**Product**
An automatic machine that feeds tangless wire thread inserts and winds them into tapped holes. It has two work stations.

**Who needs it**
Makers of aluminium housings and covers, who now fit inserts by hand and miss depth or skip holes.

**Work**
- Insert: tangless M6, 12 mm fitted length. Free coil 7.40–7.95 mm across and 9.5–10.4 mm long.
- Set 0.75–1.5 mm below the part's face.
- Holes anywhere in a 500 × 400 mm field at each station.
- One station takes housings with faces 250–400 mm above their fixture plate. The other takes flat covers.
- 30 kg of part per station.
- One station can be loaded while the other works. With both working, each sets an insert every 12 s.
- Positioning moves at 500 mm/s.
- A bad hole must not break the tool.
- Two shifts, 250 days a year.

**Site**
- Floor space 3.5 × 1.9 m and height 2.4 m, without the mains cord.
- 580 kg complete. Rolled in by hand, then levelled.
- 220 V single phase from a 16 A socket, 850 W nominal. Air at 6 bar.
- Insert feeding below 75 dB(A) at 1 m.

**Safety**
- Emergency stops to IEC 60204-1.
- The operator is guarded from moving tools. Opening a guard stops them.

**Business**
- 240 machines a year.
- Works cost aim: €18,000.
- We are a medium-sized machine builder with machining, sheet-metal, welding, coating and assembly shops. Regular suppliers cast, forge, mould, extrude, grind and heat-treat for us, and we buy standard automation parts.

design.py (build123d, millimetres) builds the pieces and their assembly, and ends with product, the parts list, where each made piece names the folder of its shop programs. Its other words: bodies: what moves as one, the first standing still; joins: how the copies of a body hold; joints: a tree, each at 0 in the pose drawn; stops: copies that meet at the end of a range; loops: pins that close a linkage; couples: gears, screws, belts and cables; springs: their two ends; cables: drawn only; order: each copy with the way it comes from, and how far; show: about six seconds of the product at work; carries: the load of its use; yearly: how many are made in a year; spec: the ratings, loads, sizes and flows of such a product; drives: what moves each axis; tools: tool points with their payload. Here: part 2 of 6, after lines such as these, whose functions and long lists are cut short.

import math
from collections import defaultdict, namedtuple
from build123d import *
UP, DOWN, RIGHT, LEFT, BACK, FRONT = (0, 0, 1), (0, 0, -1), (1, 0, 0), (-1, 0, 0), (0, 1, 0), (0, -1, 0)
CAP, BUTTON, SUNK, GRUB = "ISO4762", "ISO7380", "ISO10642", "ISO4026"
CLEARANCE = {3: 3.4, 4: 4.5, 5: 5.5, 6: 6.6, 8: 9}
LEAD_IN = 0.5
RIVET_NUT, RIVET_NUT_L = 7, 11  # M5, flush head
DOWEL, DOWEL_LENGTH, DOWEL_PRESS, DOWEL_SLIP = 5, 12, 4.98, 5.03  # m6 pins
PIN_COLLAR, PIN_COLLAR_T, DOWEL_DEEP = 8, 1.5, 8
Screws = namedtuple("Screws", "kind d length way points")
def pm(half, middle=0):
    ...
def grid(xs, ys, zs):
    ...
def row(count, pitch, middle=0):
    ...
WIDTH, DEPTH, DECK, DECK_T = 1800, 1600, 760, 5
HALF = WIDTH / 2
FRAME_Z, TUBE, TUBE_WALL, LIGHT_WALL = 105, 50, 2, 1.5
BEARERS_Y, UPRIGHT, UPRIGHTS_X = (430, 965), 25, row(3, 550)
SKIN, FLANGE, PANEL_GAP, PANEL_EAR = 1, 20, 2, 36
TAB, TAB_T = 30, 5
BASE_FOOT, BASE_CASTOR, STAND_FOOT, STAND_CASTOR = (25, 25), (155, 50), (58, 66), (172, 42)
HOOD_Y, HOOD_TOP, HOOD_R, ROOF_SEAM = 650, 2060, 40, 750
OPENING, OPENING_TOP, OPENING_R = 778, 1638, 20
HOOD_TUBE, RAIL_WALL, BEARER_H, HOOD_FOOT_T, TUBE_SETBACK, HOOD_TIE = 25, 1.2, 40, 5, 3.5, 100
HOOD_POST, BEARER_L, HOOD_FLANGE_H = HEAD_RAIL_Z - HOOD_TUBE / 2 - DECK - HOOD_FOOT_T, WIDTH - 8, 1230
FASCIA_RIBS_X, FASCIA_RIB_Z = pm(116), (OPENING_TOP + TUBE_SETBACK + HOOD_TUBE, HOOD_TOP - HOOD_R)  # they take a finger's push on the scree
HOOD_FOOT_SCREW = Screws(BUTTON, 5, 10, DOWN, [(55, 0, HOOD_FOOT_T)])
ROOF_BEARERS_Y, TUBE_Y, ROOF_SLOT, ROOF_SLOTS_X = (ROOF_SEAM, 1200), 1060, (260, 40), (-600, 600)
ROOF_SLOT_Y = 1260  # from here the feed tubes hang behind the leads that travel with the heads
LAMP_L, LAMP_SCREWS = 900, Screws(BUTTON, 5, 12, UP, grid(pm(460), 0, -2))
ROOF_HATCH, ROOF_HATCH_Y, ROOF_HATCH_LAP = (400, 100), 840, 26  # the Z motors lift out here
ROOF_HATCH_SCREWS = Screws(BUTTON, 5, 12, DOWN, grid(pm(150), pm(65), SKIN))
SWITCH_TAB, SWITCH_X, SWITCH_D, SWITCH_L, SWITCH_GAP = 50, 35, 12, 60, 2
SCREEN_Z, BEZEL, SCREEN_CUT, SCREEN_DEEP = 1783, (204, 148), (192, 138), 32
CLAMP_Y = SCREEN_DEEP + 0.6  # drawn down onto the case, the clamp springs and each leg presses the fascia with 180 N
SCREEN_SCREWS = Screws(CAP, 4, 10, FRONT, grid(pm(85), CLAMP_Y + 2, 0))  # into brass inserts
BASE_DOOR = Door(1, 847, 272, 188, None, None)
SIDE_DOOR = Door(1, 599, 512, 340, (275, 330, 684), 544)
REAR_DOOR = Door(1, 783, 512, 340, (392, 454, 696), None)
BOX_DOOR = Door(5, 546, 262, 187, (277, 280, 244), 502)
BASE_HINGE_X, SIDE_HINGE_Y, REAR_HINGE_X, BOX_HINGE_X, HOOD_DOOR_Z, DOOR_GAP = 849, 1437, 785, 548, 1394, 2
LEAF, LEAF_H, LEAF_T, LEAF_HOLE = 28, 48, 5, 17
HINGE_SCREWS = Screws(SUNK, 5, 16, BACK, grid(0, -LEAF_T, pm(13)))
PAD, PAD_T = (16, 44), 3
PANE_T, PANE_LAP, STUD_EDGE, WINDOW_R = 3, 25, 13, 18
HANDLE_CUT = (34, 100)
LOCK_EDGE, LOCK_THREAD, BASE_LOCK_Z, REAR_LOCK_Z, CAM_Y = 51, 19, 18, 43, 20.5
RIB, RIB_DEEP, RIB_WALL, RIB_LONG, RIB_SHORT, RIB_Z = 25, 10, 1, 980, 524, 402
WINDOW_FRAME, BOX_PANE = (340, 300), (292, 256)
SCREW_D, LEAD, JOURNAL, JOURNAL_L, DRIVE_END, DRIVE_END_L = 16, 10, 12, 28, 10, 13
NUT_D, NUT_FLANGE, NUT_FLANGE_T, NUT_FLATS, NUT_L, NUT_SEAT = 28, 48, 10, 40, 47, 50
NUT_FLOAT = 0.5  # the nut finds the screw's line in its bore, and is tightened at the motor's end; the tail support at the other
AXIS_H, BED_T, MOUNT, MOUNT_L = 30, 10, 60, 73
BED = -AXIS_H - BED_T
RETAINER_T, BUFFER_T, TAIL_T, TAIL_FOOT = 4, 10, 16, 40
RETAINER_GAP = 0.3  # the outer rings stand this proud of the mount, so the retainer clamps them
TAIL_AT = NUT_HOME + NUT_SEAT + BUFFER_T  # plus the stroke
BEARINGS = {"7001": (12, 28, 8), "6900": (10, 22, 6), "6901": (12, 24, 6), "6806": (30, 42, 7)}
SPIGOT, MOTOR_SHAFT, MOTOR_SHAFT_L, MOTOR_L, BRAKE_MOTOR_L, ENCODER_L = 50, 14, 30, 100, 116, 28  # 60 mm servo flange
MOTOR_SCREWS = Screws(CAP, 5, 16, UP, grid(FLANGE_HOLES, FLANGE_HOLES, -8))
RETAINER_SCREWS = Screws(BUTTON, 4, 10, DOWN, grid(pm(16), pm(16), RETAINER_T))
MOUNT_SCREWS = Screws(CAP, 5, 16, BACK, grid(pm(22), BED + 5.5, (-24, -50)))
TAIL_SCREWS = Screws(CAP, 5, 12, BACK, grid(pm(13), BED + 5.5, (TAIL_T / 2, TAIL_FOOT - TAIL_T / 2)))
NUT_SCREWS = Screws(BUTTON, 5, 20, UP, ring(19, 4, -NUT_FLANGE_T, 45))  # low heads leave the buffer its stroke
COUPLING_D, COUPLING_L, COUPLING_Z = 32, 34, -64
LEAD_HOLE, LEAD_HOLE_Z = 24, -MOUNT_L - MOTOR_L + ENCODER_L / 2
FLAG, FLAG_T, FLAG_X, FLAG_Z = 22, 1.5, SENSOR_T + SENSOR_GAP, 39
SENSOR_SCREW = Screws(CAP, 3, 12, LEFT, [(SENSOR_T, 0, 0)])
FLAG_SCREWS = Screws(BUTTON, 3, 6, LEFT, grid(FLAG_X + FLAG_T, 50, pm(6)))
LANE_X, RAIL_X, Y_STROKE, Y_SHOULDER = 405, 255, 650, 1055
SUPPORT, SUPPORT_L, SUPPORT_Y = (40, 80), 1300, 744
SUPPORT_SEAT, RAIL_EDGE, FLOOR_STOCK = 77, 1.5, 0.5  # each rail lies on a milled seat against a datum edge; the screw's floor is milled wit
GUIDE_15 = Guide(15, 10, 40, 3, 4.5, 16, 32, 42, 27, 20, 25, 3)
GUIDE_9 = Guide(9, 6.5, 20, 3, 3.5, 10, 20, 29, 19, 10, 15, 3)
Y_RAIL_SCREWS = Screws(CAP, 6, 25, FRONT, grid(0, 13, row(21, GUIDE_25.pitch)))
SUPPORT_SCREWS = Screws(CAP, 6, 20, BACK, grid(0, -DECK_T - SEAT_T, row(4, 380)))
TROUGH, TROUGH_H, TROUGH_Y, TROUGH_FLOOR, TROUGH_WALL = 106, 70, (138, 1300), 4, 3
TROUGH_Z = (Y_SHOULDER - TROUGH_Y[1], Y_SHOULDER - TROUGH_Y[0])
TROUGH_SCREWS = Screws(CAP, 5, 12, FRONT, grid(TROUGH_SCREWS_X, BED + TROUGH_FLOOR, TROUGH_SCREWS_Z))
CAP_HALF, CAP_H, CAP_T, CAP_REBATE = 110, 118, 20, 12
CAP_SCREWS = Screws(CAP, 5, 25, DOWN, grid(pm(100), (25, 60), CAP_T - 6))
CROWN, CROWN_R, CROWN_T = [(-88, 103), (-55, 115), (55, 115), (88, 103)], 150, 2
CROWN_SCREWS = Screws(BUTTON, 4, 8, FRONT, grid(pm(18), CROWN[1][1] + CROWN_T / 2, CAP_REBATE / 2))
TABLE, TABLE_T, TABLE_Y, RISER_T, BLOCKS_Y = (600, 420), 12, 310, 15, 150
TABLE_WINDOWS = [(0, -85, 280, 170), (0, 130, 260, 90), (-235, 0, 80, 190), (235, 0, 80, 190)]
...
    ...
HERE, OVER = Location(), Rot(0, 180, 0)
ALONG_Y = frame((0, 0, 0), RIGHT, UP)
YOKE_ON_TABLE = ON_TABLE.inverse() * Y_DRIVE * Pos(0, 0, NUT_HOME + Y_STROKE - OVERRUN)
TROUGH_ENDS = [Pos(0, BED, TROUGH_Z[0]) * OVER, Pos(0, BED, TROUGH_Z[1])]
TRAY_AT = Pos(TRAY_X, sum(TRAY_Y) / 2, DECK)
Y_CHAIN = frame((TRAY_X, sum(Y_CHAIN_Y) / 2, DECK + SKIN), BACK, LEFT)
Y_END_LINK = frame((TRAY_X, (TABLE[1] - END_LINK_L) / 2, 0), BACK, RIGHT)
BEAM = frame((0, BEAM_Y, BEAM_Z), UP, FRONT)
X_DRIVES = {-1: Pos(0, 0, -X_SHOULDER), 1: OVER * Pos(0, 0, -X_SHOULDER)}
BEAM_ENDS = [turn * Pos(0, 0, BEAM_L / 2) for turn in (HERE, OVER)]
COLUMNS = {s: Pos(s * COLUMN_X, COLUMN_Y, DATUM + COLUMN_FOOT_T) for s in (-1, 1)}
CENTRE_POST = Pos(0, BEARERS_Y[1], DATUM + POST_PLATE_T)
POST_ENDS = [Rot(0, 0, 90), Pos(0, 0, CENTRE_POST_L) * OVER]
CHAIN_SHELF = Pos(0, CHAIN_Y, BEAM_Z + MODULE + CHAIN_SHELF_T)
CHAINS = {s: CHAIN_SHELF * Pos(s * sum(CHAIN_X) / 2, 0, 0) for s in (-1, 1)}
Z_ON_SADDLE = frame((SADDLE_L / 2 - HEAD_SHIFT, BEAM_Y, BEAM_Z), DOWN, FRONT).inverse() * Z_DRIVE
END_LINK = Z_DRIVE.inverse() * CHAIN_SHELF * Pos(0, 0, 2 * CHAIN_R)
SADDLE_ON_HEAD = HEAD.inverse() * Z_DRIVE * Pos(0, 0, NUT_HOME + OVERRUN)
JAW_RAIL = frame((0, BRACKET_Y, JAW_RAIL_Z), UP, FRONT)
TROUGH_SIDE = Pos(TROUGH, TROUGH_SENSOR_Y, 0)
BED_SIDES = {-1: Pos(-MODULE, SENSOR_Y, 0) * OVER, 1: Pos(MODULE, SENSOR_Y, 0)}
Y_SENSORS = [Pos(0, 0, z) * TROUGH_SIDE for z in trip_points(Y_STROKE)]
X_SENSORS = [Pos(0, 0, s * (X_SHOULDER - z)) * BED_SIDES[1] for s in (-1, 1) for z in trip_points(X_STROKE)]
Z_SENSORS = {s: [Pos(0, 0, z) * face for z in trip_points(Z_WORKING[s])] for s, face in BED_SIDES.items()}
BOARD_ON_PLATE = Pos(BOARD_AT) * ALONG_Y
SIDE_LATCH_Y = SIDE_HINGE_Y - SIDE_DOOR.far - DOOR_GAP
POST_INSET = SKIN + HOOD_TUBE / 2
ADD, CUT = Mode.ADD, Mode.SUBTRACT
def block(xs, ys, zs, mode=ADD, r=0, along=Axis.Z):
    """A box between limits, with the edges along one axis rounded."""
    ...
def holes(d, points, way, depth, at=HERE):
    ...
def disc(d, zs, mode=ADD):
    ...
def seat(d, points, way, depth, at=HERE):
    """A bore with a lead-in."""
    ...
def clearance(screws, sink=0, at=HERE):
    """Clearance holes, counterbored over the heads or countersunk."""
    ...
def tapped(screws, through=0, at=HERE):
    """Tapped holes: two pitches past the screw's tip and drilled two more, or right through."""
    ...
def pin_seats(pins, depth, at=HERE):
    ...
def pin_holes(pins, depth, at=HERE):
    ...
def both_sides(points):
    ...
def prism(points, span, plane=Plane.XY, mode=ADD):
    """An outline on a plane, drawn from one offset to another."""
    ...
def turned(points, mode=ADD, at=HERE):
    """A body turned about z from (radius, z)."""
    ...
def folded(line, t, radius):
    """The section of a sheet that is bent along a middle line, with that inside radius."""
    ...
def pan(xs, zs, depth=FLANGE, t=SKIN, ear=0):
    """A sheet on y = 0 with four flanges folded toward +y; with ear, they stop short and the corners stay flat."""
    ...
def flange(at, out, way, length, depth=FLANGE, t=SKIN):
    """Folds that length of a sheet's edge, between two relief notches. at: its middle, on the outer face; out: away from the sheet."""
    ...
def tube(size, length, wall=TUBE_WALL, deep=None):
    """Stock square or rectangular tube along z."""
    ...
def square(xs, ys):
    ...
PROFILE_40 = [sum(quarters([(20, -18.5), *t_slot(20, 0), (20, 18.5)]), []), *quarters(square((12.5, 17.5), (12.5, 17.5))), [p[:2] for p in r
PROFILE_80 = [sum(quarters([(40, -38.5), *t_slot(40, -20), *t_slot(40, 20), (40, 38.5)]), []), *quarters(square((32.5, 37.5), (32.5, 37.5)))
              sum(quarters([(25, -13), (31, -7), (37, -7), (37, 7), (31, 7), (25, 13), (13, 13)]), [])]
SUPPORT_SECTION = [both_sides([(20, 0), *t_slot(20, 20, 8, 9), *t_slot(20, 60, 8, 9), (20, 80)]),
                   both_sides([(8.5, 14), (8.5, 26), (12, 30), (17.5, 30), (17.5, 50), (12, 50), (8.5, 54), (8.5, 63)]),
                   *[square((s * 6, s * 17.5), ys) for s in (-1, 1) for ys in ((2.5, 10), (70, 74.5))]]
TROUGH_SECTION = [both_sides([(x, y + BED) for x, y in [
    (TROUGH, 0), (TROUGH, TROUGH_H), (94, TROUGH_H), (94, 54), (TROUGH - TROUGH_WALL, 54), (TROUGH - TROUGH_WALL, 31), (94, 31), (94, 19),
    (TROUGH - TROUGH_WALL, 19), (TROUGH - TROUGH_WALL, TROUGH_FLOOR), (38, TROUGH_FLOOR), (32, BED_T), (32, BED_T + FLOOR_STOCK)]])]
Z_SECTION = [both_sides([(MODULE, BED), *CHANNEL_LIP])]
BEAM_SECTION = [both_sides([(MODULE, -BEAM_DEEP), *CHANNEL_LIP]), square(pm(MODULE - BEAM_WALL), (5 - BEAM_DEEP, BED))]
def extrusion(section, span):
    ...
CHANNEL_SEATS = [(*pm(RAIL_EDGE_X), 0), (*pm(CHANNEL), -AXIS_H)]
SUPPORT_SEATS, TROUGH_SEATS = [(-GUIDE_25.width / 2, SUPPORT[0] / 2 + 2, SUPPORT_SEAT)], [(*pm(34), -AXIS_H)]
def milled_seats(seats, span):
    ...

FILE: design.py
def make_electrical_plate():
    with BuildPart() as plate:
        block(pm(PLATE[0] / 2), (0, PLATE_SKIN), pm(PLATE[1] / 2))
        for s in (-1, 1):
            flange((0, PLATE_SKIN, s * PLATE[1] / 2), (0, 0, s), FRONT, PLATE[0], t=PLATE_SKIN)
        for x in UPRIGHTS_X:
            clearance(PLATE_SCREWS, at=Pos(x, 0, 0))
        for place in (*DRIVES_AT, CONTROLLER_AT, SUPPLY_AT, FILTER_AT, DUMP_VALVE_AT, *MANIFOLDS_AT):
            holes(RIVET_NUT, UNIT_SCREWS.points, BACK, RIVET_NUT_L, Pos(place))
        holes(RIVET_NUT, [EARTH_AT], BACK, PLATE_SKIN)
        holes(RIVET_NUT, DIN_SCREWS.points, BACK, RIVET_NUT_L, Pos(DIN_AT))
        clearance(SPACER_SCREWS, at=BOARD_ON_PLATE)
    return plate.part


def make_brake_board():
    with BuildPart() as board:
        with BuildSketch():
            Rectangle(*BOARD)
        extrude(amount=BOARD_T)
        holes(3.2, BOARD_HOLES, UP, BOARD_T)
    return board.part


# Doors

def pane_studs(door):
    x, w, h = door.window
    across, up = (3, 4) if door == REAR_DOOR else (2, 3)
    xs, zs = row(across, (w + 2 * STUD_EDGE) / (across - 1), x), row(up, (h + 2 * STUD_EDGE) / (up - 1))
    return [p for p in grid(xs, 0, zs) if p[0] in (xs[0], xs[-1]) or p[2] in (zs[0], zs[-1])]


def door_leaf(door, lock_z=None):
    with BuildPart() as leaf:
        pan((door.near, door.far), pm(door.half))
        for z in pm(door.hinges):
            holes(CLEARANCE[5], HINGE_SCREWS.points, BACK, 10, Pos(LEAF_HOLE, 0, z))
        if door.window:
            x, w, h = door.window
            block(pm(w / 2, x), (0, SKIN), pm(h / 2), CUT, WINDOW_R, Axis.Y)
        if door in (SIDE_DOOR, REAR_DOOR):
            holes(4, pane_studs(door), BACK, SKIN)
        if door.handle:
            block(pm(HANDLE_CUT[0] / 2, door.handle), (0, SKIN), pm(HANDLE_CUT[1] / 2), CUT)
        if lock_z is not None:
            holes(LOCK_THREAD + 0.3, [(door.far - LOCK_EDGE, 0, lock_z)], BACK, SKIN)
    return leaf.part


def make_base_door():
    return door_leaf(BASE_DOOR)


def make_base_lock_door():
    return door_leaf(BASE_DOOR, BASE_LOCK_Z)


def make_side_door():
    return door_leaf(SIDE_DOOR)


def make_rear_door():
    return door_leaf(REAR_DOOR)


def make_rear_lock_door():
    return door_leaf(REAR_DOOR, REAR_LOCK_Z)


def make_box_door():
    return door_leaf(BOX_DOOR)


def make_hinge_pad():
    with BuildPart() as pad:
        block(pm(PAD[0] / 2), (0, PAD_T), pm(PAD[1] / 2), r=2, along=Axis.Y)
        holes(CLEARANCE[5], HINGE_SCREWS.points, BACK, 10)
    return pad.part


def make_long_door_rib():
    with BuildPart() as rib:
        tube(RIB, RIB_LONG, RIB_WALL, RIB_DEEP)
    return rib.part


def make_short_door_rib():
    with BuildPart() as rib:
        tube(RIB, RIB_SHORT, RIB_WALL, RIB_DEEP)
    return rib.part


def hood_pane(door):
    x, w, h = door.window
    with BuildPart() as pane:
        block(pm(w / 2 + PANE_LAP), (0, PANE_T), pm(h / 2 + PANE_LAP), r=8, along=Axis.Y)
        holes(5.5, pane_studs(door), BACK, PANE_T, Pos(-x, 0, 0))
    return pane.part


def make_side_pane():
    return hood_pane(SIDE_DOOR)


def make_rear_pane():
    return hood_pane(REAR_DOOR)


def make_window_frame():
    with BuildPart() as rim:
        with BuildSketch(Plane.XZ):
            RectangleRounded(*WINDOW_FRAME, 20)
            RectangleRounded(BOX_PANE[0] + 1, BOX_PANE[1] + 1, 2, mode=CUT)
        extrude(amount=PANE_T)
    return rim.part


def make_box_pane():
    with BuildPart() as pane:
        with BuildSketch(Plane.XZ):
            RectangleRounded(*BOX_PANE, 2)
        extrude(amount=PANE_T)
    return pane.part


def make_lock_cam():
    with BuildPart() as cam:
        with BuildSketch(Plane.XZ):
            with Locations((35, 0)):
                SlotCenterToCenter(70, 22)
            Rectangle(7.2, 7.2, mode=CUT)
        extrude(amount=-2)
    return cam.part


# Hood

def make_hood_front():
    height = HOOD_TOP - DECK
    with BuildPart() as front:
        prism(folded([(SKIN / 2, 0), (SKIN / 2, height - SKIN / 2), (ROOF_SEAM - HOOD_Y, height - SKIN / 2)], SKIN, HOOD_R - SKIN), pm(HALF - SKIN), Plane.YZ)
        block(pm(OPENING), (0, SKIN), (-2 * OPENING_R, OPENING_TOP - DECK), CUT, OPENING_R, Axis.Y)
        block(pm(SCREEN_CUT[0] / 2), (0, SKIN), pm(SCREEN_CUT[1] / 2, SCREEN_Z - DECK), CUT)
        jamb = OPENING_TOP - DECK - OPENING_R - 3
        flange((0, 0, OPENING_TOP - DECK), DOWN, BACK, 2 * (OPENING - OPENING_R - 3))  # returns round the opening
        for s in (-1, 1):
            flange((s * OPENING, 0, jamb / 2), (-s, 0, 0), BACK, jamb)
            flange((s * (HALF - SKIN), 0, HOOD_FLANGE_H / 2), (s, 0, 0), BACK, HOOD_FLANGE_H)
    return front.part


def make_hood_roof():
    deep = DEPTH - SKIN - ROOF_SEAM
    with BuildPart() as roof:
        block(pm(HALF - SKIN), (0, deep), (0, SKIN))
        flange((0, deep, SKIN), BACK, DOWN, WIDTH - 2 * FLANGE)
        for s in (-1, 1):
            flange((s * (HALF - SKIN), deep / 2, SKIN), (s, 0, 0), DOWN, deep - 2 * FLANGE)
        for x in ROOF_SLOTS_X:  # the feed tubes dive through here
            block(pm(ROOF_SLOT[0] / 2, x), pm(ROOF_SLOT[1] / 2, ROOF_SLOT_Y - ROOF_SEAM), (0, SKIN), CUT, 15)
        block(pm(ROOF_HATCH[0] / 2), pm(ROOF_HATCH[1] / 2, ROOF_HATCH_Y - ROOF_SEAM), (0, SKIN), CUT, 10)
        holes(RIVET_NUT, ROOF_HATCH_SCREWS.points, DOWN, RIVET_NUT_L, Pos(0, ROOF_HATCH_Y - ROOF_SEAM, SKIN))
    return roof.part


def make_roof_hatch():
    with BuildPart() as hatch:
        block(pm(ROOF_HATCH[0] / 2 + ROOF_HATCH_LAP), pm(ROOF_HATCH[1] / 2 + ROOF_HATCH_LAP), (0, SKIN), r=10)
        clearance(ROOF_HATCH_SCREWS)
    return hatch.part


def make_switch_tab():
    with BuildPart() as tab:
        block((0, SWITCH_TAB), (0, PAD_T), pm(TAB / 2))
        holes(SWITCH_D + 0.3, [(SWITCH_X, 0, 0)], BACK, PAD_T)
    return tab.part


def make_hood_side():
    deep, height, middle = DEPTH - HOOD_Y, HOOD_TOP - DECK, HOOD_DOOR_Z - DECK
    with BuildPart() as side:
        prism([(0, 0), (deep, 0), (deep, height), (0, height, HOOD_R)], pm(SKIN / 2), Plane.YZ)
        block(pm(SKIN), (SIDE_LATCH_Y - HOOD_Y, SIDE_HINGE_Y + 1 - HOOD_Y), pm(SIDE_DOOR.half + DOOR_GAP, middle), CUT)
        for z in pm(SIDE_DOOR.hinges, middle):
            holes(RIVET_NUT + 0.5, HINGE_SCREWS.points, BACK, 10, Pos(0, SIDE_HINGE_Y + LEAF_HOLE - HOOD_Y, z) * Rot(0, 0, 90))
    return side.part


def make_hood_back():
    middle = HOOD_DOOR_Z - DECK
    with BuildPart() as back:
        block(pm(HALF - SKIN), (0, SKIN), (0, HOOD_TOP - DECK))
        for s in (-1, 1):
            flange((s * (HALF - SKIN), SKIN, HOOD_FLANGE_H / 2), (s, 0, 0), FRONT, HOOD_FLANGE_H)
        block(pm(REAR_HINGE_X + 1), (0, SKIN), pm(REAR_DOOR.half + DOOR_GAP, middle), CUT)
        for place in grid(pm(REAR_HINGE_X + LEAF_HOLE), 0, pm(REAR_DOOR.hinges, middle)):
            holes(RIVET_NUT + 0.5, HINGE_SCREWS.points, BACK, 10, Pos(place))
    return back.part


def make_hood_post():
    with BuildPart() as post:
        tube(HOOD_TUBE, HOOD_POST, LIGHT_WALL)
    return post.part


def make_hood_hinge_post():
    with BuildPart() as post:
        tube(HOOD_TUBE, HOOD_POST)
        for z in pm(SIDE_DOOR.hinges, HOOD_DOOR_Z - DECK - HOOD_FOOT_T):
            holes(RIVET_NUT, HINGE_SCREWS.points, BACK, RIVET_NUT_L, Pos(0, -POST_INSET, z))
    return post.part


FASCIA_RAIL = 2 * (OPENING + TUBE_SETBACK)
DOOR_RAIL = 2 * (REAR_HINGE_X + LEAF_HOLE) - HOOD_TUBE
HEAD_RAIL = DEPTH - HOOD_Y - 2 * SKIN


def make_fascia_rail():
    with BuildPart() as rail:
        tube(HOOD_TUBE, FASCIA_RAIL, LIGHT_WALL)
    return rail.part


def make_hood_door_rail():
    with BuildPart() as rail:
        tube(HOOD_TUBE, DOOR_RAIL, RAIL_WALL)
    return rail.part


def make_fascia_rib():
    with BuildPart() as rib:
        tube(RIB, FASCIA_RIB_Z[1] - FASCIA_RIB_Z[0], RIB_WALL, RIB_DEEP)
    return rib.part


def make_head_rail():
    with BuildPart() as rail:
        tube(HOOD_TUBE, HEAD_RAIL, RAIL_WALL)
    return rail.part


def make_hood_tie():
    with BuildPart() as tie:
        tube(HOOD_TUBE, HOOD_TIE, RAIL_WALL)
    return tie.part


def make_roof_bearer():
    with BuildPart() as bearer:
        tube(HOOD_TUBE, BEARER_L, LIGHT_WALL, BEARER_H)
        holes(RIVET_NUT, LAMP_SCREWS.points, UP, RIVET_NUT_L, frame((0, -BEARER_H / 2, BEARER_L / 2), UP, RIGHT))
    return bearer.part


def make_hood_foot():
    with BuildPart() as foot:
        block((-HOOD_TUBE / 2, 70), pm(HOOD_TUBE / 2), (0, HOOD_FOOT_T), r=2)
        holes(7.5, HOOD_FOOT_SCREW.points, DOWN, HOOD_FOOT_T)
    return foot.part


def make_screen_clamp():
    with BuildPart() as clamp:
        prism(folded(both_sides([(-99, SKIN), (-99, CLAMP_Y + 1)]), 2, 2), pm(20))
        clearance(SCREEN_SCREWS)
    return clamp.part


# Ball screw drive

def make_motor_mount():
    with BuildPart() as mount:
        block(pm(MOUNT / 2), pm(MOUNT / 2), (-MOUNT_L, -RETAINER_GAP))
        _, outside, width = BEARINGS["7001"]
        seat(outside, [(0, 0, -RETAINER_GAP)], DOWN, 2 * width - RETAINER_GAP)
        disc(24, (-MOUNT_L, 0), CUT)
        disc(COUPLING_D + 4, (-MOUNT_L, -2 * width - 3), CUT)
        seat(SPIGOT, [(0, 0, -MOUNT_L)], UP, 3.5)
        block(pm(11), (0, MOUNT / 2), (-64, -24), CUT, 5.5, Axis.Y)  # window over the coupling
        tapped(MOTOR_SCREWS, at=Pos(0, 0, -MOUNT_L))
        tapped(RETAINER_SCREWS)
        tapped(MOUNT_SCREWS)
        tapped(STRIP_SCREWS, at=Pos(0, 0, STRIP_ON_MOUNT))
    return mount.part


def make_bearing_retainer():
    with BuildPart() as retainer:
        with BuildSketch():
            RectangleRounded(46, 46, 5)
            Circle(11.5, mode=CUT)
        extrude(amount=RETAINER_T)
        clearance(RETAINER_SCREWS)
    return retainer.part


def make_tail_support():
    with BuildPart() as support:
        block(pm(20), (-AXIS_H, 14.5), (0, TAIL_T))
        block(pm(20), (-AXIS_H, -16), (0, TAIL_FOOT))  # the foot bears a run into the buffer
        seat(BEARINGS["6900"][1], [(0, 0, TAIL_T)], DOWN, TAIL_T - 3)
        disc(SCREW_D + 2, (0, TAIL_T), CUT)
        tapped(TAIL_SCREWS)
    return support.part


def make_sensor_flag():
    with BuildPart() as flag:
        block((FLAG_X, FLAG_X + FLAG_T), (7, 53.7), pm(FLAG / 2), r=2, along=Axis.X)
        clearance(FLAG_SCREWS)
    return flag.part


def nut_seat():
    seat(NUT_D + NUT_FLOAT, [(0, 0, 0)], UP, NUT_L + 0.5)
    disc(SCREW_D + 2, (0, NUT_SEAT), CUT)
    tapped(NUT_SCREWS)


def make_saddle():
    with BuildPart() as saddle:
        prism(both_sides([(WING[1], GUIDE_15.top), (WING[1], WING_TOP), (WING[0], WING_TOP), (WING[0], SADDLE_PLATE)]), (0, SADDLE_L))
        block(pm(21), (-22, GUIDE_15.top), (0, NUT_SEAT))
        nut_seat()
        clearance(SADDLE_SCREWS, 20)
        tapped(WING_SCREWS)
        pin_seats(WING_DOWELS, WING_TOP)
        for face in BED_SIDES.values():
            tapped(FLAG_SCREWS, at=Pos(0, 0, FLAG_Z) * face)
    return saddle.part


def drive_seat(stroke, at=HERE, sink=6):
    """Holes in a bed for one motor mount and its tail support."""
    clearance(MOUNT_SCREWS, sink, at)
    clearance(TAIL_SCREWS, sink, at * Pos(0, 0, TAIL_AT + stroke))


# Y axes and tables

def make_rail_support():
    with BuildPart() as support:
        extrusion(SUPPORT_SECTION, pm(SUPPORT_L / 2))
        milled_seats(SUPPORT_SEATS, pm(SUPPORT_L / 2))
        tapped(Y_RAIL_SCREWS, 4, Pos(0, SUPPORT_SEAT, 0))
        tapped(SUPPORT_SCREWS, 4)
    return support.part


def make_trough():
    with BuildPart() as trough:
        extrusion(TROUGH_SECTION, TROUGH_Z)
        milled_seats(TROUGH_SEATS, TROUGH_Z)
        drive_seat(Y_STROKE)
        clearance(TROUGH_SCREWS)
        holes(LEAD_HOLE, [(0, BED, LEAD_HOLE_Z)], BACK, BED_T)
        for end in TROUGH_ENDS:
            tapped(CAP_SCREWS, at=end)
        for place in Y_SENSORS:
            tapped(SENSOR_SCREW, at=place)
    return trough.part


def make_trough_cap():
    (_, edge), (shoulder, crown) = CROWN[-1], CROWN[-2]
    slope = (crown - edge) / (CROWN[-1][0] - shoulder)
    under = crown - CROWN_T / 2
    with BuildPart() as cap:
        prism(both_sides([(CAP_HALF, 0), (CAP_HALF, 79, 40), (94, 105, 20), (shoulder, CAP_H, CROWN_R)]), (0, CAP_T))
        prism(both_sides([(shoulder - 0.3, under, CROWN_R), (CAP_HALF + 5, under - slope * (CAP_HALF + 5.3 - shoulder)), (CAP_HALF + 5, CAP_H + 5)]), (0, CAP_REBATE),
              mode=CUT)
        block(pm(88), (10, 95), (0, CAP_T - 5), CUT, 12)  # hollow on the inside
        clearance(CAP_SCREWS, 6)
        tapped(CROWN_SCREWS)
    return cap.part


def make_trough_cover():
    with BuildPart() as cover:
        prism(folded([(x, y + BED) for x, y in CROWN], CROWN_T, CROWN_R), (TROUGH_Z[0] - CAP_REBATE + 0.5, TROUGH_Z[1] + CAP_REBATE - 0.5))
        for end in TROUGH_ENDS:
            clearance(CROWN_SCREWS, at=end)
    return cover.part


def make_yoke():
    under = BED + TROUGH_H + 3
    with BuildPart() as yoke:
        prism(both_sides([(26, -24, 4), (26, under, 11), (YOKE_WING[1], under), (YOKE_WING[1], YOKE_TOP), (YOKE_WING[0], YOKE_TOP), (YOKE_WING[0], under + 22, 11)]),
              (0, NUT_SEAT))
        nut_seat()
        tapped(YOKE_SCREWS)
        tapped(FLAG_SCREWS, at=Pos(0, 0, FLAG_Z) * TROUGH_SIDE)
    return yoke.part


def make_block_riser():
    with BuildPart() as riser:
        block(pm(38), pm(31), (-RISER_T, 0), r=3)
        clearance(BLOCK_SCREWS)
    return riser.part


def make_table():
    with BuildPart() as table:
        with BuildSketch():
            RectangleRounded(*TABLE, 3)
            for x, y, w, h in TABLE_WINDOWS:
                with Locations((x, y)):
                    RectangleRounded(w, h, 20, mode=CUT)
        extrude(amount=TABLE_T)
        for place in grid(pm(RAIL_X), pm(BLOCKS_Y), 0):
            clearance(BLOCK_SCREWS, 10, Pos(place))
        clearance(YOKE_SCREWS, 10, YOKE_ON_TABLE)
        tapped(FIXTURE_SCREWS, 1, Pos(0, 0, TABLE_T))
        pin_seats(FIXTURE_DOWELS, TABLE_T, Pos(0, 0, TABLE_T))
        tapped(END_LINK_SCREWS, 8, Y_END_LINK)
        holes(PART_SENSOR[0], [(*PART_SENSOR_AT, 0)], UP, TABLE_T)
    return table.part


def fixture_plate():
    block(pm(FIXTURE[0] / 2), pm(FIXTURE[1] / 2), (0, FIXTURE_T), r=3)


def fixture_fixings():
    clearance(FIXTURE_SCREWS)
    pin_holes(FIXTURE_DOWELS, FIXTURE_T)


def locator_screws(piece):
    return Screws(CAP, 5, 16, DOWN, grid(pm(LOCATOR_L[piece] / 2 - 20), 0, 8))


def locator_fixings(locators, pins):
    for piece, x, y, turn in locators:
        tapped(locator_screws(piece), 1, Pos(x, y, FIXTURE_T) * Rot(0, 0, turn))
    for place in pins:
        clearance(PIN_SCREW, at=Pos(*place))


def make_low_fixture_plate():
    with BuildPart() as plate:
        fixture_plate()
        fixture_fixings()
        locator_fixings(LOW_LOCATORS, LOW_PINS)
    return plate.part


def make_post_base_plate():
    with BuildPart() as plate:
        fixture_plate()
        fixture_fixings()
        clearance(POST_SCREWS)
    return plate.part


def make_raised_fixture_plate():
    with BuildPart() as plate:
        fixture_plate()
        clearance(POST_TOP_SCREWS)
        locator_fixings(HIGH_LOCATORS, HIGH_PINS)
    return plate.part


POST_PROFILE = [(0, 0), (POST_D / 2 - LEAD_IN, 0), (POST_D / 2, LEAD_IN), (POST_D / 2, POST_L - LEAD_IN), (POST_D / 2 - LEAD_IN, POST_L), (0, POST_L)]
PIN_PROFILE = [(0, 0), (7, 0), (7, 12), (5, 14), (0, 14)]


def make_fixture_post():
    with BuildPart() as post:
        turned(POST_PROFILE)
        for end in (HERE, Pos(0, 0, POST_L) * OVER):
            tapped(POST_SCREWS._replace(points=[(0, 0, -FIXTURE_T)]), at=end)
    return post.part


def locator(piece):
    with BuildPart() as bar:
        block(pm(LOCATOR_L[piece] / 2), pm(LOCATOR[0] / 2), (0, LOCATOR[1]), r=4)
        clearance(locator_screws(piece), LOCATOR[1])
    return bar.part


def make_locator():
    return locator("Locator")


def make_long_locator():
    return locator("Long locator")


def make_locating_pin():
    with BuildPart() as pin:
        turned(PIN_PROFILE)
        tapped(PIN_SCREW, at=Pos(0, 0, -FIXTURE_T))
    return pin.part


def make_chain_tray():
    half = (TRAY_Y[1] - TRAY_Y[0]) / 2
    with BuildPart() as tray:
        block(pm(TRAY[0] / 2), pm(half), (0, SKIN))
        flange((0, half, 0), BACK, UP, TRAY[0] - 6, TRAY_END)
        for s in (-1, 1):
            flange((s * TRAY[0] / 2, -1.5, 0), (s, 0, 0), UP, 2 * half - 3, TRAY[1])
            block((s * (TRAY[0] / 2 - 3), s * TRAY[0]), (half - 3, half), (0, SKIN), CUT)
        clearance(TRAY_SCREWS)
        clearance(Y_CHAIN_SCREWS, at=TRAY_AT.inverse() * Y_CHAIN)
    return tray.part

# Gantry

def make_column():
    with BuildPart() as column:
        extrusion(PROFILE_80, (0, COLUMN_L))
        tapped(COLUMN_SCREWS)
        tapped(BEAM_SCREWS)
    return column.part


def make_column_foot():
    with BuildPart() as foot:
        block(pm(COLUMN_FOOT[0] / 2), pm(COLUMN_FOOT[1] / 2), (-COLUMN_FOOT_T, 0), r=4)
        clearance(COLUMN_SCREWS, 10)
        clearance(COLUMN_FOOT_SCREWS)
    return foot.part


def make_centre_post():
    with BuildPart() as post:
        extrusion(PROFILE_40, (0, CENTRE_POST_L))
        for end in POST_ENDS:
            tapped(CORE_SCREW, at=end)
    return post.part


def make_post_plate():
    with BuildPart() as plate:
        block(pm(POST_PLATE[0] / 2), pm(POST_PLATE[1] / 2), (-POST_PLATE_T, 0), r=3)
        clearance(CORE_SCREW, 10)
        clearance(POST_PLATE_SCREWS)
    return plate.part


def make_beam():
    here = BEAM.inverse()
    with BuildPart() as beam:
        extrusion(BEAM_SECTION, pm(BEAM_L / 2))
        milled_seats(CHANNEL_SEATS, pm(BEAM_L / 2))
        for s in (-1, 1):
            drive_seat(X_STROKE, X_DRIVES[s], BEAM_DEEP)
            holes(LEAD_HOLE, [(0, -AXIS_H, LEAD_HOLE_Z)], FRONT, BEAM_DEEP, X_DRIVES[s])
            tapped(X_RAIL_SCREWS, at=Pos(s * RAILS_X, 0, 0))
            clearance(BEAM_SCREWS, 2 * MODULE, here * COLUMNS[s])
            tapped(CHAIN_SCREWS, 2, here * CHAINS[s])
        tapped(CHAIN_SHELF_SCREWS, 2, here * CHAIN_SHELF)
        clearance(MIDDLE_SCREWS, BEAM_DEEP)
        tapped(POST_PLATE_SCREWS, at=here * CENTRE_POST * POST_ENDS[1])
        for end in BEAM_ENDS:
            tapped(END_SCREWS, at=end)
        for place in X_SENSORS:
            tapped(SENSOR_SCREW, at=place)
    return beam.part


def end_plate(deep):
    with BuildPart() as plate:
        block(pm(MODULE), (-deep, AXIS_H), (0, END_T), r=2)
        clearance(END_SCREWS, 6)
        tapped(STRIP_SCREWS, at=Pos(0, 0, END_T / 2))
    return plate.part


def make_beam_end_plate():
    return end_plate(BEAM_DEEP)


def make_z_end_plate():
    return end_plate(-BED)


MIDDLE_SCREWS = Screws(CAP, 5, 12, BACK, grid(pm(13), BED + 5.5, 0))


def make_cover_block():
    with BuildPart() as middle:
        block(pm(27), pm(AXIS_H), pm(7))
        tapped(STRIP_SCREWS)
        tapped(MIDDLE_SCREWS)
    return middle.part


BEAM_STRIP_Z = (0, *pm((BEAM_L + END_T) / 2))
Z_STRIP_Z = (STRIP_ON_MOUNT, Z_BED_END + END_T / 2)


def cover_strip(span, fixings):
    with BuildPart() as strip:
        block(pm(STRIP), (AXIS_H, AXIS_H + STRIP_T), span, r=2, along=Axis.Y)
        for z in fixings:
            clearance(STRIP_SCREWS, at=Pos(0, 0, z))
    return strip.part


def make_beam_cover():
    return cover_strip(pm(BEAM_L / 2 + END_T + 1), BEAM_STRIP_Z)


def make_z_cover():
    return cover_strip((-MOUNT_L, Z_BED_END + END_T + 1), Z_STRIP_Z)


def make_cross_plate():
    (outer, inner), tip = pm(MODULE, SADDLE_L / 2 - HEAD_SHIFT), SADDLE_L - 15
    with BuildPart() as plate:
        prism(both_sides([(WING[1], outer, 3), (WING[1], tip, 3), (STRIP, tip, 3), (STRIP, inner, 7)]), (-WING_TOP - PLATE_T, -WING_TOP), Plane.XZ)
        clearance(WING_SCREWS, 6)
        pin_holes(WING_DOWELS, PLATE_T)
        tapped(Z_BED_SCREWS, 1, Z_ON_SADDLE)
        pin_holes(Z_BED_DOWELS, PLATE_T, Z_ON_SADDLE)
    return plate.part


def make_z_bed():
    with BuildPart() as bed:
        extrusion(Z_SECTION, (-MOUNT_L, Z_BED_END))
        milled_seats(CHANNEL_SEATS, (-MOUNT_L, Z_BED_END))
        drive_seat(Z_STROKE)
        clearance(Z_BED_SCREWS, 6)
        pin_seats(Z_BED_DOWELS, BED_T)
        for x in pm(RAILS_X):
            tapped(Z_RAIL_SCREWS, at=Pos(x, 0, Z_RAIL_AT))
        tapped(END_SCREWS, at=Pos(0, 0, Z_BED_END))
        tapped(ARM_SCREWS)
        for place in Z_SENSORS[-1] + Z_SENSORS[1]:
            tapped(SENSOR_SCREW, at=place)
    return bed.part


def make_chain_shelf():
    half = CHAIN_W / 2 + CHAIN_SIDE
    with BuildPart() as shelf:
        prism(folded([(-half, -CHAIN_SHELF_T / 2), (half + 3, -CHAIN_SHELF_T / 2), (half + 3, -FLANGE)], CHAIN_SHELF_T, CHAIN_SHELF_T), pm(CHAIN_X[1]), Plane.YZ)
        clearance(CHAIN_SHELF_SCREWS)
        for place in CHAINS.values():
            holes(CLEARANCE[5], CHAIN_SCREWS.points, DOWN, CHAIN_SCREWS.length, CHAIN_SHELF.inverse() * place)
    return shelf.part


ARM_TOP = Z_SHOULDER - CHAIN_SHELF.position.Z - 2 * CHAIN_R


def make_chain_arm():
    with BuildPart() as arm:
        prism(folded([(BED - 1, ARM_TOP + 42), (BED - 1, ARM_TOP + 1), (Z_SCREW_Y - CHAIN_Y - CHAIN_W / 2 - CHAIN_SIDE, ARM_TOP + 1)], 2, 2), pm(MODULE - 2), Plane.YZ)
        clearance(ARM_SCREWS)
        clearance(END_LINK_SCREWS, at=END_LINK)
    return arm.part


# Head

def make_head_plate():
    with BuildPart() as plate:
        prism(both_sides([(SHELF, 0), (SHELF, HEAD_SHOULDER, 7), (HEAD_PLATE, HEAD_SHOULDER, 3), (HEAD_PLATE, HEAD_PLATE_H, 3)]), (-HEAD_BACK - PLATE_T, -HEAD_BACK),
              Plane.XZ)
        clearance(WING_SCREWS, 6, SADDLE_ON_HEAD)
        pin_holes(WING_DOWELS, PLATE_T, SADDLE_ON_HEAD)
        clearance(SHELF_SCREWS, 7)
        pin_seats(SHELF_DOWELS, PLATE_T)
        for x in pm(BRACKET_X):
            tapped(BRACKET_SCREWS, 4, Pos(x, 0, 0))
            pin_seats(BRACKET_DOWELS, PLATE_T, Pos(x, 0, 0))
            tapped(CHECK_SCREWS, 6, Pos(x, 0, 0))
    return plate.part


def make_shelf():
    with BuildPart() as shelf:
        block(pm(SHELF), (-SHELF, HEAD_BACK), (0, SHELF_T))
        disc(20, (0, SHELF_T), CUT)
        holes(10, [(0, FEED_Y, 0)], UP, SHELF_T)  # M10 x 1 for the cylinder's nose
        clearance(HOUSING_SCREWS)
        holes(DOWEL_SLIP, HOUSING_DOWELS, UP, SHELF_T)
        tapped(SHELF_SCREWS)
        pin_holes(SHELF_DOWELS, DOWEL_DEEP)
    return shelf.part


def make_housing_base():
    with BuildPart() as base:
        block(pm(HEAD_COVER), (-HEAD_COVER, HEAD_BACK - 0.5), (0, PLATE_T), r=3)
        disc(37, (0, PLATE_T), CUT)
        holes(22, [(0, FEED_Y, 0)], UP, PLATE_T)
        clearance(HOUSING_SCREWS)
        holes(DOWEL_PRESS, HOUSING_DOWELS, UP, PLATE_T)
    return base.part


def make_spindle_housing():
    with BuildPart() as housing:
        block(pm(HOUSING), pm(HOUSING - 2), (0, HOUSING_L))
        seat(BEARINGS["6806"][1], [(0, 0, 0)], UP, HOUSING_L)
        seat(SPIGOT, [(0, 0, HOUSING_L)], DOWN, 3.5)
        for sx, sy, _ in grid(pm(1), pm(1), 0):
            block((sx * 16.5, sx * 2 * HOUSING), (sy * 19.5, sy * HOUSING), (-PLATE_T, HOUSING_L - PLATE_T), CUT, 3.5, Axis.Y)
        clearance(REDUCER_SCREWS, at=Pos(0, 0, HOUSING_L))
        tapped(HOUSING_SCREWS, at=Pos(0, 0, -HOUSING_Z))
        holes(DOWEL_SLIP, HOUSING_DOWELS, UP, DOWEL_DEEP)
        for screws in COVER_SCREWS:
            tapped(screws)
    return housing.part


SPACER_PROFILE = square((18.5, 20.9), (0, HOUSING_L - 3 - BEARING_SPAN - END_PLAY))


def make_bearing_spacer():  # between the upper bearing and the reducer's spigot
    with BuildPart() as spacer:
        turned(SPACER_PROFILE)
    return spacer.part


def make_head_cover():
    middle = HEAD_COVER - HEAD_COVER_T / 2
    with BuildPart() as cover:
        prism(folded(both_sides([(-middle, HEAD_COVER_BACK), (-middle, -middle)]), HEAD_COVER_T, HEAD_COVER_T), (0, HEAD_COVER_L))
        for screws in COVER_SCREWS:
            clearance(screws)
    return cover.part


KEY, KEY_TOP, KEYED_L = 5, 9.3, 27  # DIN 6885 key on the 14 shaft
SEAT_R = (BEARINGS["6806"][0] + 0.01) / 2  # k5
SLEEVE_PROFILE = [(12.5, 0), (14.5, 0), (SEAT_R, 0.5), (SEAT_R, 14), (16.5, 14), (16.5, 52), (SEAT_R, 52), (SEAT_R, 60), (14.5, 61), (14.5, SLEEVE_L - 0.5),
                  (14, SLEEVE_L), (7.5, SLEEVE_L), (7, SLEEVE_L - 0.5), (7, SLEEVE_L - KEYED_L), (10, SLEEVE_L - KEYED_L), (10, SPLINE_NUT[1]), (12,
                          SPLINE_NUT[1]), (12, 0.5)]


def make_drive_sleeve():
    with BuildPart() as sleeve:
        turned(SLEEVE_PROFILE)
        block((0, KEY_TOP), pm(KEY / 2), (SLEEVE_L - KEYED_L, SLEEVE_L), CUT)
        block((0, SPLINE_KEY_TOP), pm(SPLINE_KEY / 2), (0, SPLINE_KEYWAY_L), CUT)
        holes(RUN_OUT, [(0, 0, SPLINE_KEYWAY_L)], RIGHT, 20)  # the slotting tool and its chips run out here
        holes(SPLINE_GRUB.d, [(0, 0, SPLINE_GRUB.points[0][2])], BACK, 20)
    return sleeve.part


def make_feed_fork():
    with BuildPart() as fork:
        prism(both_sides([(16, -22, 6), (16, 22, 6), (8, 34, 10), (8, FEED_Y + 5, 4)]), (0, FORK_T))
        seat(BEARINGS["6901"][1], [(0, 0, FORK_T)], DOWN, BEARINGS["6901"][2])
        disc(21, (0, FORK_T), CUT)
        holes(5, [(0, FEED_Y, 0)], UP, FORK_T)
        tapped(FORK_SCREWS, 6)
    return fork.part


def make_fork_plate():
    with BuildPart() as plate:
        block(pm(15), pm(22), (FORK_T, FORK_T + 2), r=6)
        disc(21, (0, FORK_T + 2), CUT)
        clearance(FORK_SCREWS)
    return plate.part


CHUCK_PROFILE = [(5.5, 0), (9, 0), (10, 1), (10, 33), (7.5, 33), (7.5, CHUCK_L), (6.5, CHUCK_L), (6.01, CHUCK_L - 0.5), (6.01, 19), (5.01, 19), (5.01, 0.5)]


def make_chuck():
    with BuildPart() as chuck:
        turned(CHUCK_PROFILE)
        holes(CHUCK_GRUB.d, [(0, 0, CHUCK_GRUB.points[0][2])], BACK, 12)
        holes(DOWEL_PRESS, [CHUCK_PIN], BACK, 20)
    return chuck.part


RING_GRIP = 5  # the barrel is knurled under the contact ring
BARREL_PROFILE = [(6.1, 0), (6.7, 0), (7, 0.6), (7, BARREL_L - 1), (6, BARREL_L), (MANDREL_D / 2, BARREL_L), (MANDREL_D / 2, BARREL_DEEP), (5.8, BARREL_DEEP), (5.8, 0.3)]
RING_PROFILE = [(5.1, 0), (8, 0), (8.5, 0.5), (8.5, RING_T + RING_GRIP), (6.96, RING_T + RING_GRIP), (6.96, RING_T), (5.1, RING_T)]
GUIDE_L = BARREL_Z + BARREL_DEEP - GUIDE_TRAVEL - GUIDE_Z
GUIDE_PROFILE = [(NEST_D / 2 + 0.3, 0), (5, 0), (5, BARREL_Z - GUIDE_Z), (5.75, BARREL_Z - GUIDE_Z), (5.75, GUIDE_SEAT), (3.9, GUIDE_SEAT), (3.9, GUIDE_L), (3.1, GUIDE_L),
                 (3.1, INSERT_L + 1), (NEST_D / 2, INSERT_L + 1), (NEST_D / 2, 0.3)]


def make_tool_barrel():
    with BuildPart() as barrel:
        turned(BARREL_PROFILE)
    return barrel.part


def make_contact_ring():
    with BuildPart() as contact:
        turned(RING_PROFILE)
    return contact.part


def make_guide_sleeve():
    with BuildPart() as sleeve:
        turned(GUIDE_PROFILE)
    return sleeve.part


Spring = namedtuple("Spring", "wire outer coils free fitted")
GUIDE_SPRING = Spring(0.6, 10, 8, 30, BARREL_Z + BARREL_DEEP - GUIDE_Z - GUIDE_SEAT)


def make_sleeve_spring():
    with BuildPart() as spring:
        disc(GUIDE_SPRING.outer, (0, GUIDE_SPRING.fitted))
        disc(GUIDE_SPRING.outer - 2 * GUIDE_SPRING.wire, (0, GUIDE_SPRING.fitted), CUT)
    return spring.part


def make_nose_bracket():
    with BuildPart() as bracket:
        prism([(-40, ARM_Z[0], 3), (LEG[1], ARM_Z[0], 3), (LEG[1], LEG_TOP, 3), (LEG[0], LEG_TOP, 3), (LEG[0], ARM_Z[1], 7), (-40, ARM_Z[1], 3)],
              (-HEAD_BACK, -BRACKET_Y), Plane.XZ)
        clearance(BRACKET_SCREWS, at=Pos(BRACKET_X, 0, 0))
        pin_holes(BRACKET_DOWELS, PLATE_T, Pos(BRACKET_X, 0, 0))
        clearance(LUG_SCREWS, at=Pos(LUG_X, 0, 0))
        holes(CLEARANCE[6], INLET_SCREWS.points, FRONT, PLATE_T, Pos(JAW_STROKE, 0, 0))  # play to set the inlet over the nest, on a gauge pin
        tapped(JAW_RAIL_SCREWS, 8, Pos(JAW_STROKE / 2, 0, 0) * JAW_RAIL)
    return bracket.part


def make_cylinder_lug():
    with BuildPart() as lug:
        block(pm(LUG_T / 2), (JAW_ROD[0] - 10, BRACKET_Y), pm(15, JAW_ROD[1]))
        holes(JAW_CYLINDER.nose, [(-LUG_T / 2, *JAW_ROD)], RIGHT, LUG_T)  # M8 x 1
        tapped(LUG_SCREWS)
    return lug.part


NEST_Z = JAW_Z[1] - NEST_DEEP + 2  # the sensor sees only an insert that has reached the floor


def make_receiving_jaw():
    back, top, front = BRACKET_Y - GUIDE_9.top, JAW_ROD[1] + 7, [(0, JAW_FRONT, GRIP_Z)]
    with BuildPart() as jaw:
        prism([(JAW_FRONT, JAW_Z[0]), (back, JAW_Z[0]), (back, top), (back - 10, top), (back - 10, JAW_Z[1], 7), (JAW_FRONT, JAW_Z[1])], pm(JAW_HALF), Plane.YZ)
        seat(NEST_D, [(0, 0, JAW_Z[1])], DOWN, NEST_DEEP)
        disc(CLEARANCE[MANDREL_D], JAW_Z, CUT)
        for d, deep in ((GRIP_THREAD[0], 10), (GRIP_THREAD[0] - 1, 12), (CLEARANCE[GRIP_PIN], -JAW_FRONT)):  # M10 x 1 for the grip cylinder, and its pin's way
            holes(d, front, BACK, deep)
        holes(3, [(-JAW_HALF, 0, NEST_Z)], RIGHT, 2 * JAW_HALF)  # fibre sensor, from either side
        for rod in JAW_ROD_ENDS:
            tapped(rod)
        clearance(JAW_SCREWS, 12)
    return jaw.part


def tube_port(at, way, depth):
    """M16 x 1 for a fitting that grips the feed tube, and the tube's seat behind it."""
    for d, deep in ((FITTING_THREAD, 7.5), (FITTING_THREAD - 1, 9.5), (FEED_TUBE + 0.1, depth)):
        holes(d, [at], way, deep)


def make_inlet_block():
    low = JAW_Z[1] + 1
    with BuildPart() as inlet:
        prism([(-13, low), (13, low), (13, -87, 7), (BRACKET_Y, -87), (BRACKET_Y, INLET_TOP), (-13, INLET_TOP)], pm(13), Plane.YZ)
        tube_port((0, 0, INLET_TOP), DOWN, INLET_SEAT)
        seat(INLET_BORE, [(0, 0, INLET_TOP - INLET_SEAT)], DOWN, INLET_TOP - low)
        tapped(INLET_SCREWS)
    return inlet.part


# Feeder cabinet

def make_stand_leg():
    with BuildPart() as leg:
        tube(STAND_TUBE, STAND_TOP - FRAME_Z, LIGHT_WALL)
    return leg.part


def make_stand_long_rail():
    with BuildPart() as rail:
        tube(STAND_TUBE, SPAN[0], LIGHT_WALL)
    return rail.part


def make_stand_cross_rail():
    with BuildPart() as rail:
        tube(STAND_TUBE, SPAN[1], LIGHT_WALL)
    return rail.part


def make_stand_bearer():
    with BuildPart() as bearer:
        tube(STAND_TUBE, SPAN[1])
        holes(RIVET_NUT, BOX_FLOOR_SCREWS.points, DOWN, RIVET_NUT_L, (Pos(0, SPAN[1] / 2, -STAND_TUBE / 2) * ALONG_Y).inverse())
    return bearer.part


def shelf_pan(side):
    with BuildPart() as shelf:
        pan(sorted((side * STAND_TUBE / 2, side * SPAN[0] / 2)), pm(SPAN[1] / 2))
        here = frame((0, 0, 0), RIGHT, DOWN).inverse()
        holes(24, grid(side * (FEEDER[0] / 2 - STAND_FOOT[0]), pm(FEEDER[1] / 2 - STAND_FOOT[1]), 0), DOWN, SKIN, here)
        clearance(TANK_SCREWS, at=here * Pos(*TANK_AT))
    return shelf.part


def make_stand_shelf():
    return shelf_pan(-1)


def make_right_stand_shelf():
    return shelf_pan(1)


def make_lid_rib():
    with BuildPart() as rib:
        tube(RIB, CROSS_RIB_L)
        holes(RIVET_NUT, UPPER_STOP_SCREWS.points, FRONT, RIVET_NUT_L)
    return rib.part


def make_upper_door_stop():
    """Reaches from the lid's rib to the top corners of both doors, so that a push on them doesn't twist them."""
    high, low, tip = (RIB + UPPER_STOP_T) / 2, RIB / 2 + UPPER_STOP_DROP, FLANGE + (CROSS_RIB_L - FEEDER[1]) / 2
    with BuildPart() as stop:
        prism(folded([(high, 60), (high, 5), (low, 5), (low, tip)], UPPER_STOP_T, UPPER_STOP_T), pm(RIB / 2), Plane.YZ)
        clearance(UPPER_STOP_SCREWS)
    return stop.part


def lying(x, y):
    """A unit made for a wall, laid on the box floor."""
    return frame((x, y, BOX_FLOOR_T), RIGHT, DOWN)


def make_box_floor():
    with BuildPart() as floor:
        with BuildSketch():
            RectangleRounded(*FEEDER, 2)
            with Locations(FEEDER_HOLE):
                Circle(RISER_HOLE / 2, mode=CUT)
        extrude(amount=BOX_FLOOR_T)
        for x in row(3, CORNER[0]):
            clearance(BOX_FLOOR_SCREWS, at=Pos(x, 0, 0))
        holes(CLEARANCE[8], grid(pm(CORNER[0]), pm(CORNER[1]), 0), UP, BOX_FLOOR_T)
        tapped(STOP_SCREWS, 1, Pos(0, SKIN + FLANGE - FEEDER[1] / 2, BOX_FLOOR_T))
        for x, y, turn in BOWLS:
            clearance(VIBRATOR_SCREWS, at=Pos(x, y, BOX_FLOOR_T) * Rot(0, 0, turn))
            tapped(BRIDGE_SCREWS, 1, Pos(x, y, BOX_FLOOR_T) * Rot(0, 0, turn))
        for x, y in FEEDER_CONTROLLERS:
            tapped(UNIT_SCREWS, 1, lying(x, y))
        tapped(EARTH_SCREW, 1, lying(*FEEDER_EARTH))
    return floor.part


def make_box_post():
    with BuildPart() as post:
        extrusion(PROFILE_40, (0, BOX_TOP - PROFILE_CAP_T - BOX_Z))
        tapped(BOX_POST_SCREW)
        holes(KEY_HOLE, [(-20, 0, BOX_H + PROFILE / 2)], RIGHT, PROFILE)
        holes(KEY_HOLE, [(0, -20, BOX_H + PROFILE / 2)], BACK, PROFILE)
    return post.part


def box_rail(length):
    with BuildPart() as rail:
        extrusion(PROFILE_40, (0, length))
        for end in (HERE, Pos(0, 0, length) * OVER):
            tapped(RAIL_END_SCREW, at=end)
    return rail.part


def make_box_long_rail():
    return box_rail(SPAN[0])


def make_box_cross_rail():
    return box_rail(SPAN[1])


def flange_screws(width, zs):
    """Screws through a panel's side flanges into slot nuts."""
    return [Screws(BUTTON, 5, 12, (s, 0, 0), grid(s * (width / 2 - BOX_SKIN), PROFILE / 2, zs)) for s in (-1, 1)]


def box_panel(width, height, zs):
    pan(pm(width / 2), pm(height / 2 - 1), BOX_FLANGE, BOX_SKIN)
    for screws in flange_screws(width, zs):
        holes(CLEARANCE[6], screws.points, screws.way, BOX_SKIN)


def make_box_side_panel():
    with BuildPart() as panel:
        box_panel(SPAN[1], BOX_H, BOX_PANEL_Z)
    return panel.part


def make_box_back_panel():
    with BuildPart() as panel:
        box_panel(SPAN[0], BOX_H, BOX_PANEL_Z)
    return panel.part


def make_box_lid():
    with BuildPart() as lid:
        box_panel(*SPAN, LID_Y)
        for x in pm(HATCH_X):
            block(pm(HATCH[0] / 2 - HATCH_LAP, x), (0, BOX_SKIN), pm(HATCH[1] / 2 - HATCH_LAP, HATCH_Y), CUT, 10, Axis.Y)
        holes(TUBE_HOLE, [(x, 0, y) for x, y in TUBE_HOLES], BACK, BOX_SKIN)
    return lid.part


def lining(width):
    with BuildPart() as foam:
        block(pm(width / 2 - 15), (0, FOAM_T), pm(BOX_H / 2 - 10))
    return foam.part


def make_side_lining():
    return lining(SPAN[1])


def make_back_lining():
    return lining(SPAN[0])


def make_hatch():
    with BuildPart() as hatch:
        with BuildSketch():
            RectangleRounded(*HATCH, 15)
        extrude(amount=HATCH_T)
        clearance(PULL_SCREWS, at=Pos(0, PULL_Y, 0))
    return hatch.part


def make_hatch_spigot():  # keeps the hatch in its opening
    width, deep = (size - 2 * HATCH_LAP - 4 for size in HATCH)
    with BuildPart() as spigot:
        with BuildSketch():
            RectangleRounded(width, deep, 10)
            RectangleRounded(width - 24, deep - 24, 5, mode=CUT)
        extrude(amount=HATCH_T)
    return spigot.part


def make_door_stop():
    with BuildPart() as stop:
        prism(folded([(1.5, 34), (1.5, 1.5), (42, 1.5)], 3, 3), pm(60), Plane.YZ)
        clearance(STOP_SCREWS)
        holes(5, STOP_MAGNETS, BACK, 3)
    return stop.part


# Bowl feeders

BOWL_GAP = (0, 72, TRACK_Z - BOWL_Z - 3)  # where the track leaves: y from, y to, sill


def make_bowl():
    with BuildPart() as bowl:
        turned(folded([(4.5, BOWL_T / 2), (BOWL_R + BOWL_T / 2, BOWL_T / 2), (BOWL_R + BOWL_T / 2, BOWL_H)], BOWL_T, BOWL_CORNER))
        block((BOWL_R / 2, 2 * BOWL_R), BOWL_GAP[:2], (BOWL_GAP[2], BOWL_H), CUT)
    return bowl.part


def bar_middle(bar):
    """Radius and starting height of the middle of a banked bar whose upper edge lies on the bowl's wall."""
    across, up, _ = Vector(bar[0] / 2, bar[1] / 2).rotate(Axis.Z, -BANK)
    return BOWL_R - across, SPIRAL_Z - up


def banked_track(bar, angle):
    radius, z = bar_middle(bar)
    with BuildPart() as track:
        with BuildLine() as path:
            Helix(SPIRAL_PITCH, SPIRAL_PITCH * angle / 360, radius, (0, 0, z))
        with BuildSketch(Plane((radius, 0, z), RIGHT, path.line % 0)):
            Rectangle(*bar, rotation=BANK)
        sweep(is_frenet=True)
    return track.part


def make_bowl_spiral():
    return banked_track(SPIRAL, SPIRAL_END)


def make_bowl_selector():  # the track narrows from its open side: lengthwise inserts run on along the wall, crosswise ones tip off
    return banked_track(LEDGE, LEDGE_END - SPIRAL_END)


def make_bowl_gutter():  # carries the inserts round the cone's foot, and lets them down onto the spiral
    with BuildPart() as gutter:
        with BuildSketch(Plane.XZ.rotated((0, 0, GUTTER_START))):
            Polygon(*square((CONE_R + 0.5, BOWL_R), (GUTTER_Z - BOWL_T, GUTTER_Z)), align=None)
        revolve(revolution_arc=359.8 - GUTTER_START)
    return gutter.part


def make_bowl_wiper():  # a feathered sliver on the wall: lying inserts pass under it, standing ones are pushed off the selector
    with BuildPart() as blade:
        disc(2 * BOWL_R, (0, BOWL_T))
        block((BOWL_R - WIPER_REACH, BOWL_R), pm(math.sqrt(BOWL_R ** 2 - (BOWL_R - WIPER_REACH + WIPER_TIP) ** 2)), (0, BOWL_T), Mode.INTERSECT)
    return blade.part


CONE_PROFILE = [(4.5, 0), (CONE_R, 0), (CONE_R, GUTTER_Z + 0.5 - BOWL_T), (20, 22), (7.25, 22), (7.25, 11), (4.5, 11)]


def make_bowl_cone():
    with BuildPart() as cone:
        turned(CONE_PROFILE)
    return cone.part


def make_track_bridge():
    low, high = BRIDGE_T / 2, BRIDGE_Z - BRIDGE_T / 2
    with BuildPart() as bridge:
        prism(folded([(TRACK_X + x, z) for x, z in both_sides([(-104, low), (-70, low), (-70, high)])], BRIDGE_T, BRIDGE_T), (-BRIDGE_Y[1], -BRIDGE_Y[0]), Plane.XZ)
        for screws in (BRIDGE_SCREWS, LINEAR_SCREWS, GATE_BODY_SCREWS):
            clearance(screws)
    return bridge.part


def make_straight_track():
    with BuildPart() as track:
        prism([(TRACK_X + p[0], *p[1:]) for p in both_sides([(6.5, 1), (6.5, 150, 7), (18, 150), (18, 245), (6.5, 245, 7), (6.5, TRACK_END)])], (TRACK_Z, TRACK_Z + 16))
        prism([(TRACK_X + x, y) for x, y in both_sides([(FUNNEL[0] / 2, 0), (GROOVE / 2, FUNNEL[1]), (GROOVE / 2, TRACK_END)])], (INSERT_Z - 4, TRACK_Z + 16), mode=CUT)
        holes(3, [(TRACK_X, 200, INSERT_Z - 1)], RIGHT, 18)  # full-track sensor
        clearance(TRACK_SCREWS, 5)
    return track.part


def make_escapement_body():
    out, (left, right) = TRACK_X + GATE_STROKE, pm(20, TRACK_X + 7)
    with BuildPart() as body:
        prism([(left, BRIDGE_Z), (right, BRIDGE_Z), (right, 224, 9), (GATE_END, 224), (GATE_END, GATE_Z[1]), (GATE_START, GATE_Z[1]), (GATE_START, 224),
               (left, 224, 9)], (-GATE_BODY[1], -GATE_BODY[0]), Plane.XZ)
        block((GATE_START + 6.5, GATE_END - 10), GATE_Y, GATE_Z, CUT, 4.2)
        holes(ENTRY_BORE, [(TRACK_X, GATE_BODY[0], INSERT_Z)], BACK, 8)
        holes(5, [(out, GATE_BODY[0], INSERT_Z)], BACK, 8)  # blow air
        holes(FEED_BORE - 0.1, [(out, GATE_BODY[1], INSERT_Z)], FRONT, 19)
        tube_port((out, GATE_BODY[1], INSERT_Z), FRONT, 13)
        tapped(GATE_STOP, 1)
        holes(GATE_CYLINDER.nose, [(GATE_END, sum(GATE_Y) / 2, INSERT_Z)], LEFT, 14)  # M8 x 1
        tapped(GATE_BODY_SCREWS)
        tapped(GATE_LID_SCREWS)
    return body.part


def make_escapement_gate():
    face, back = pm(GATE_T / 2)
    relief = both_sides([(-GATE_RAMP[1], face), (-GATE_RAMP[0], face + GATE_RELIEF, 7)])
    with BuildPart() as gate:
        prism([(-GATE_TAIL, face), *relief, (17, face), (17, back), (-GATE_TAIL, back)], (GATE_Z[0] + 0.05 - INSERT_Z, GATE_Z[1] - 0.1 - INSERT_Z))
        seat(POCKET_BORE, [(0, face + GATE_RELIEF, 0)], BACK, GATE_T)
        tapped(Screws(CAP, 4, 7, LEFT, [(17, 0, 0)]))
    return gate.part


def make_escapement_lid():
    with BuildPart() as lid:
        block((GATE_START, GATE_END), GATE_BODY, (GATE_Z[1], GATE_Z[1] + 2), r=2)
        clearance(GATE_LID_SCREWS)
    return lid.part
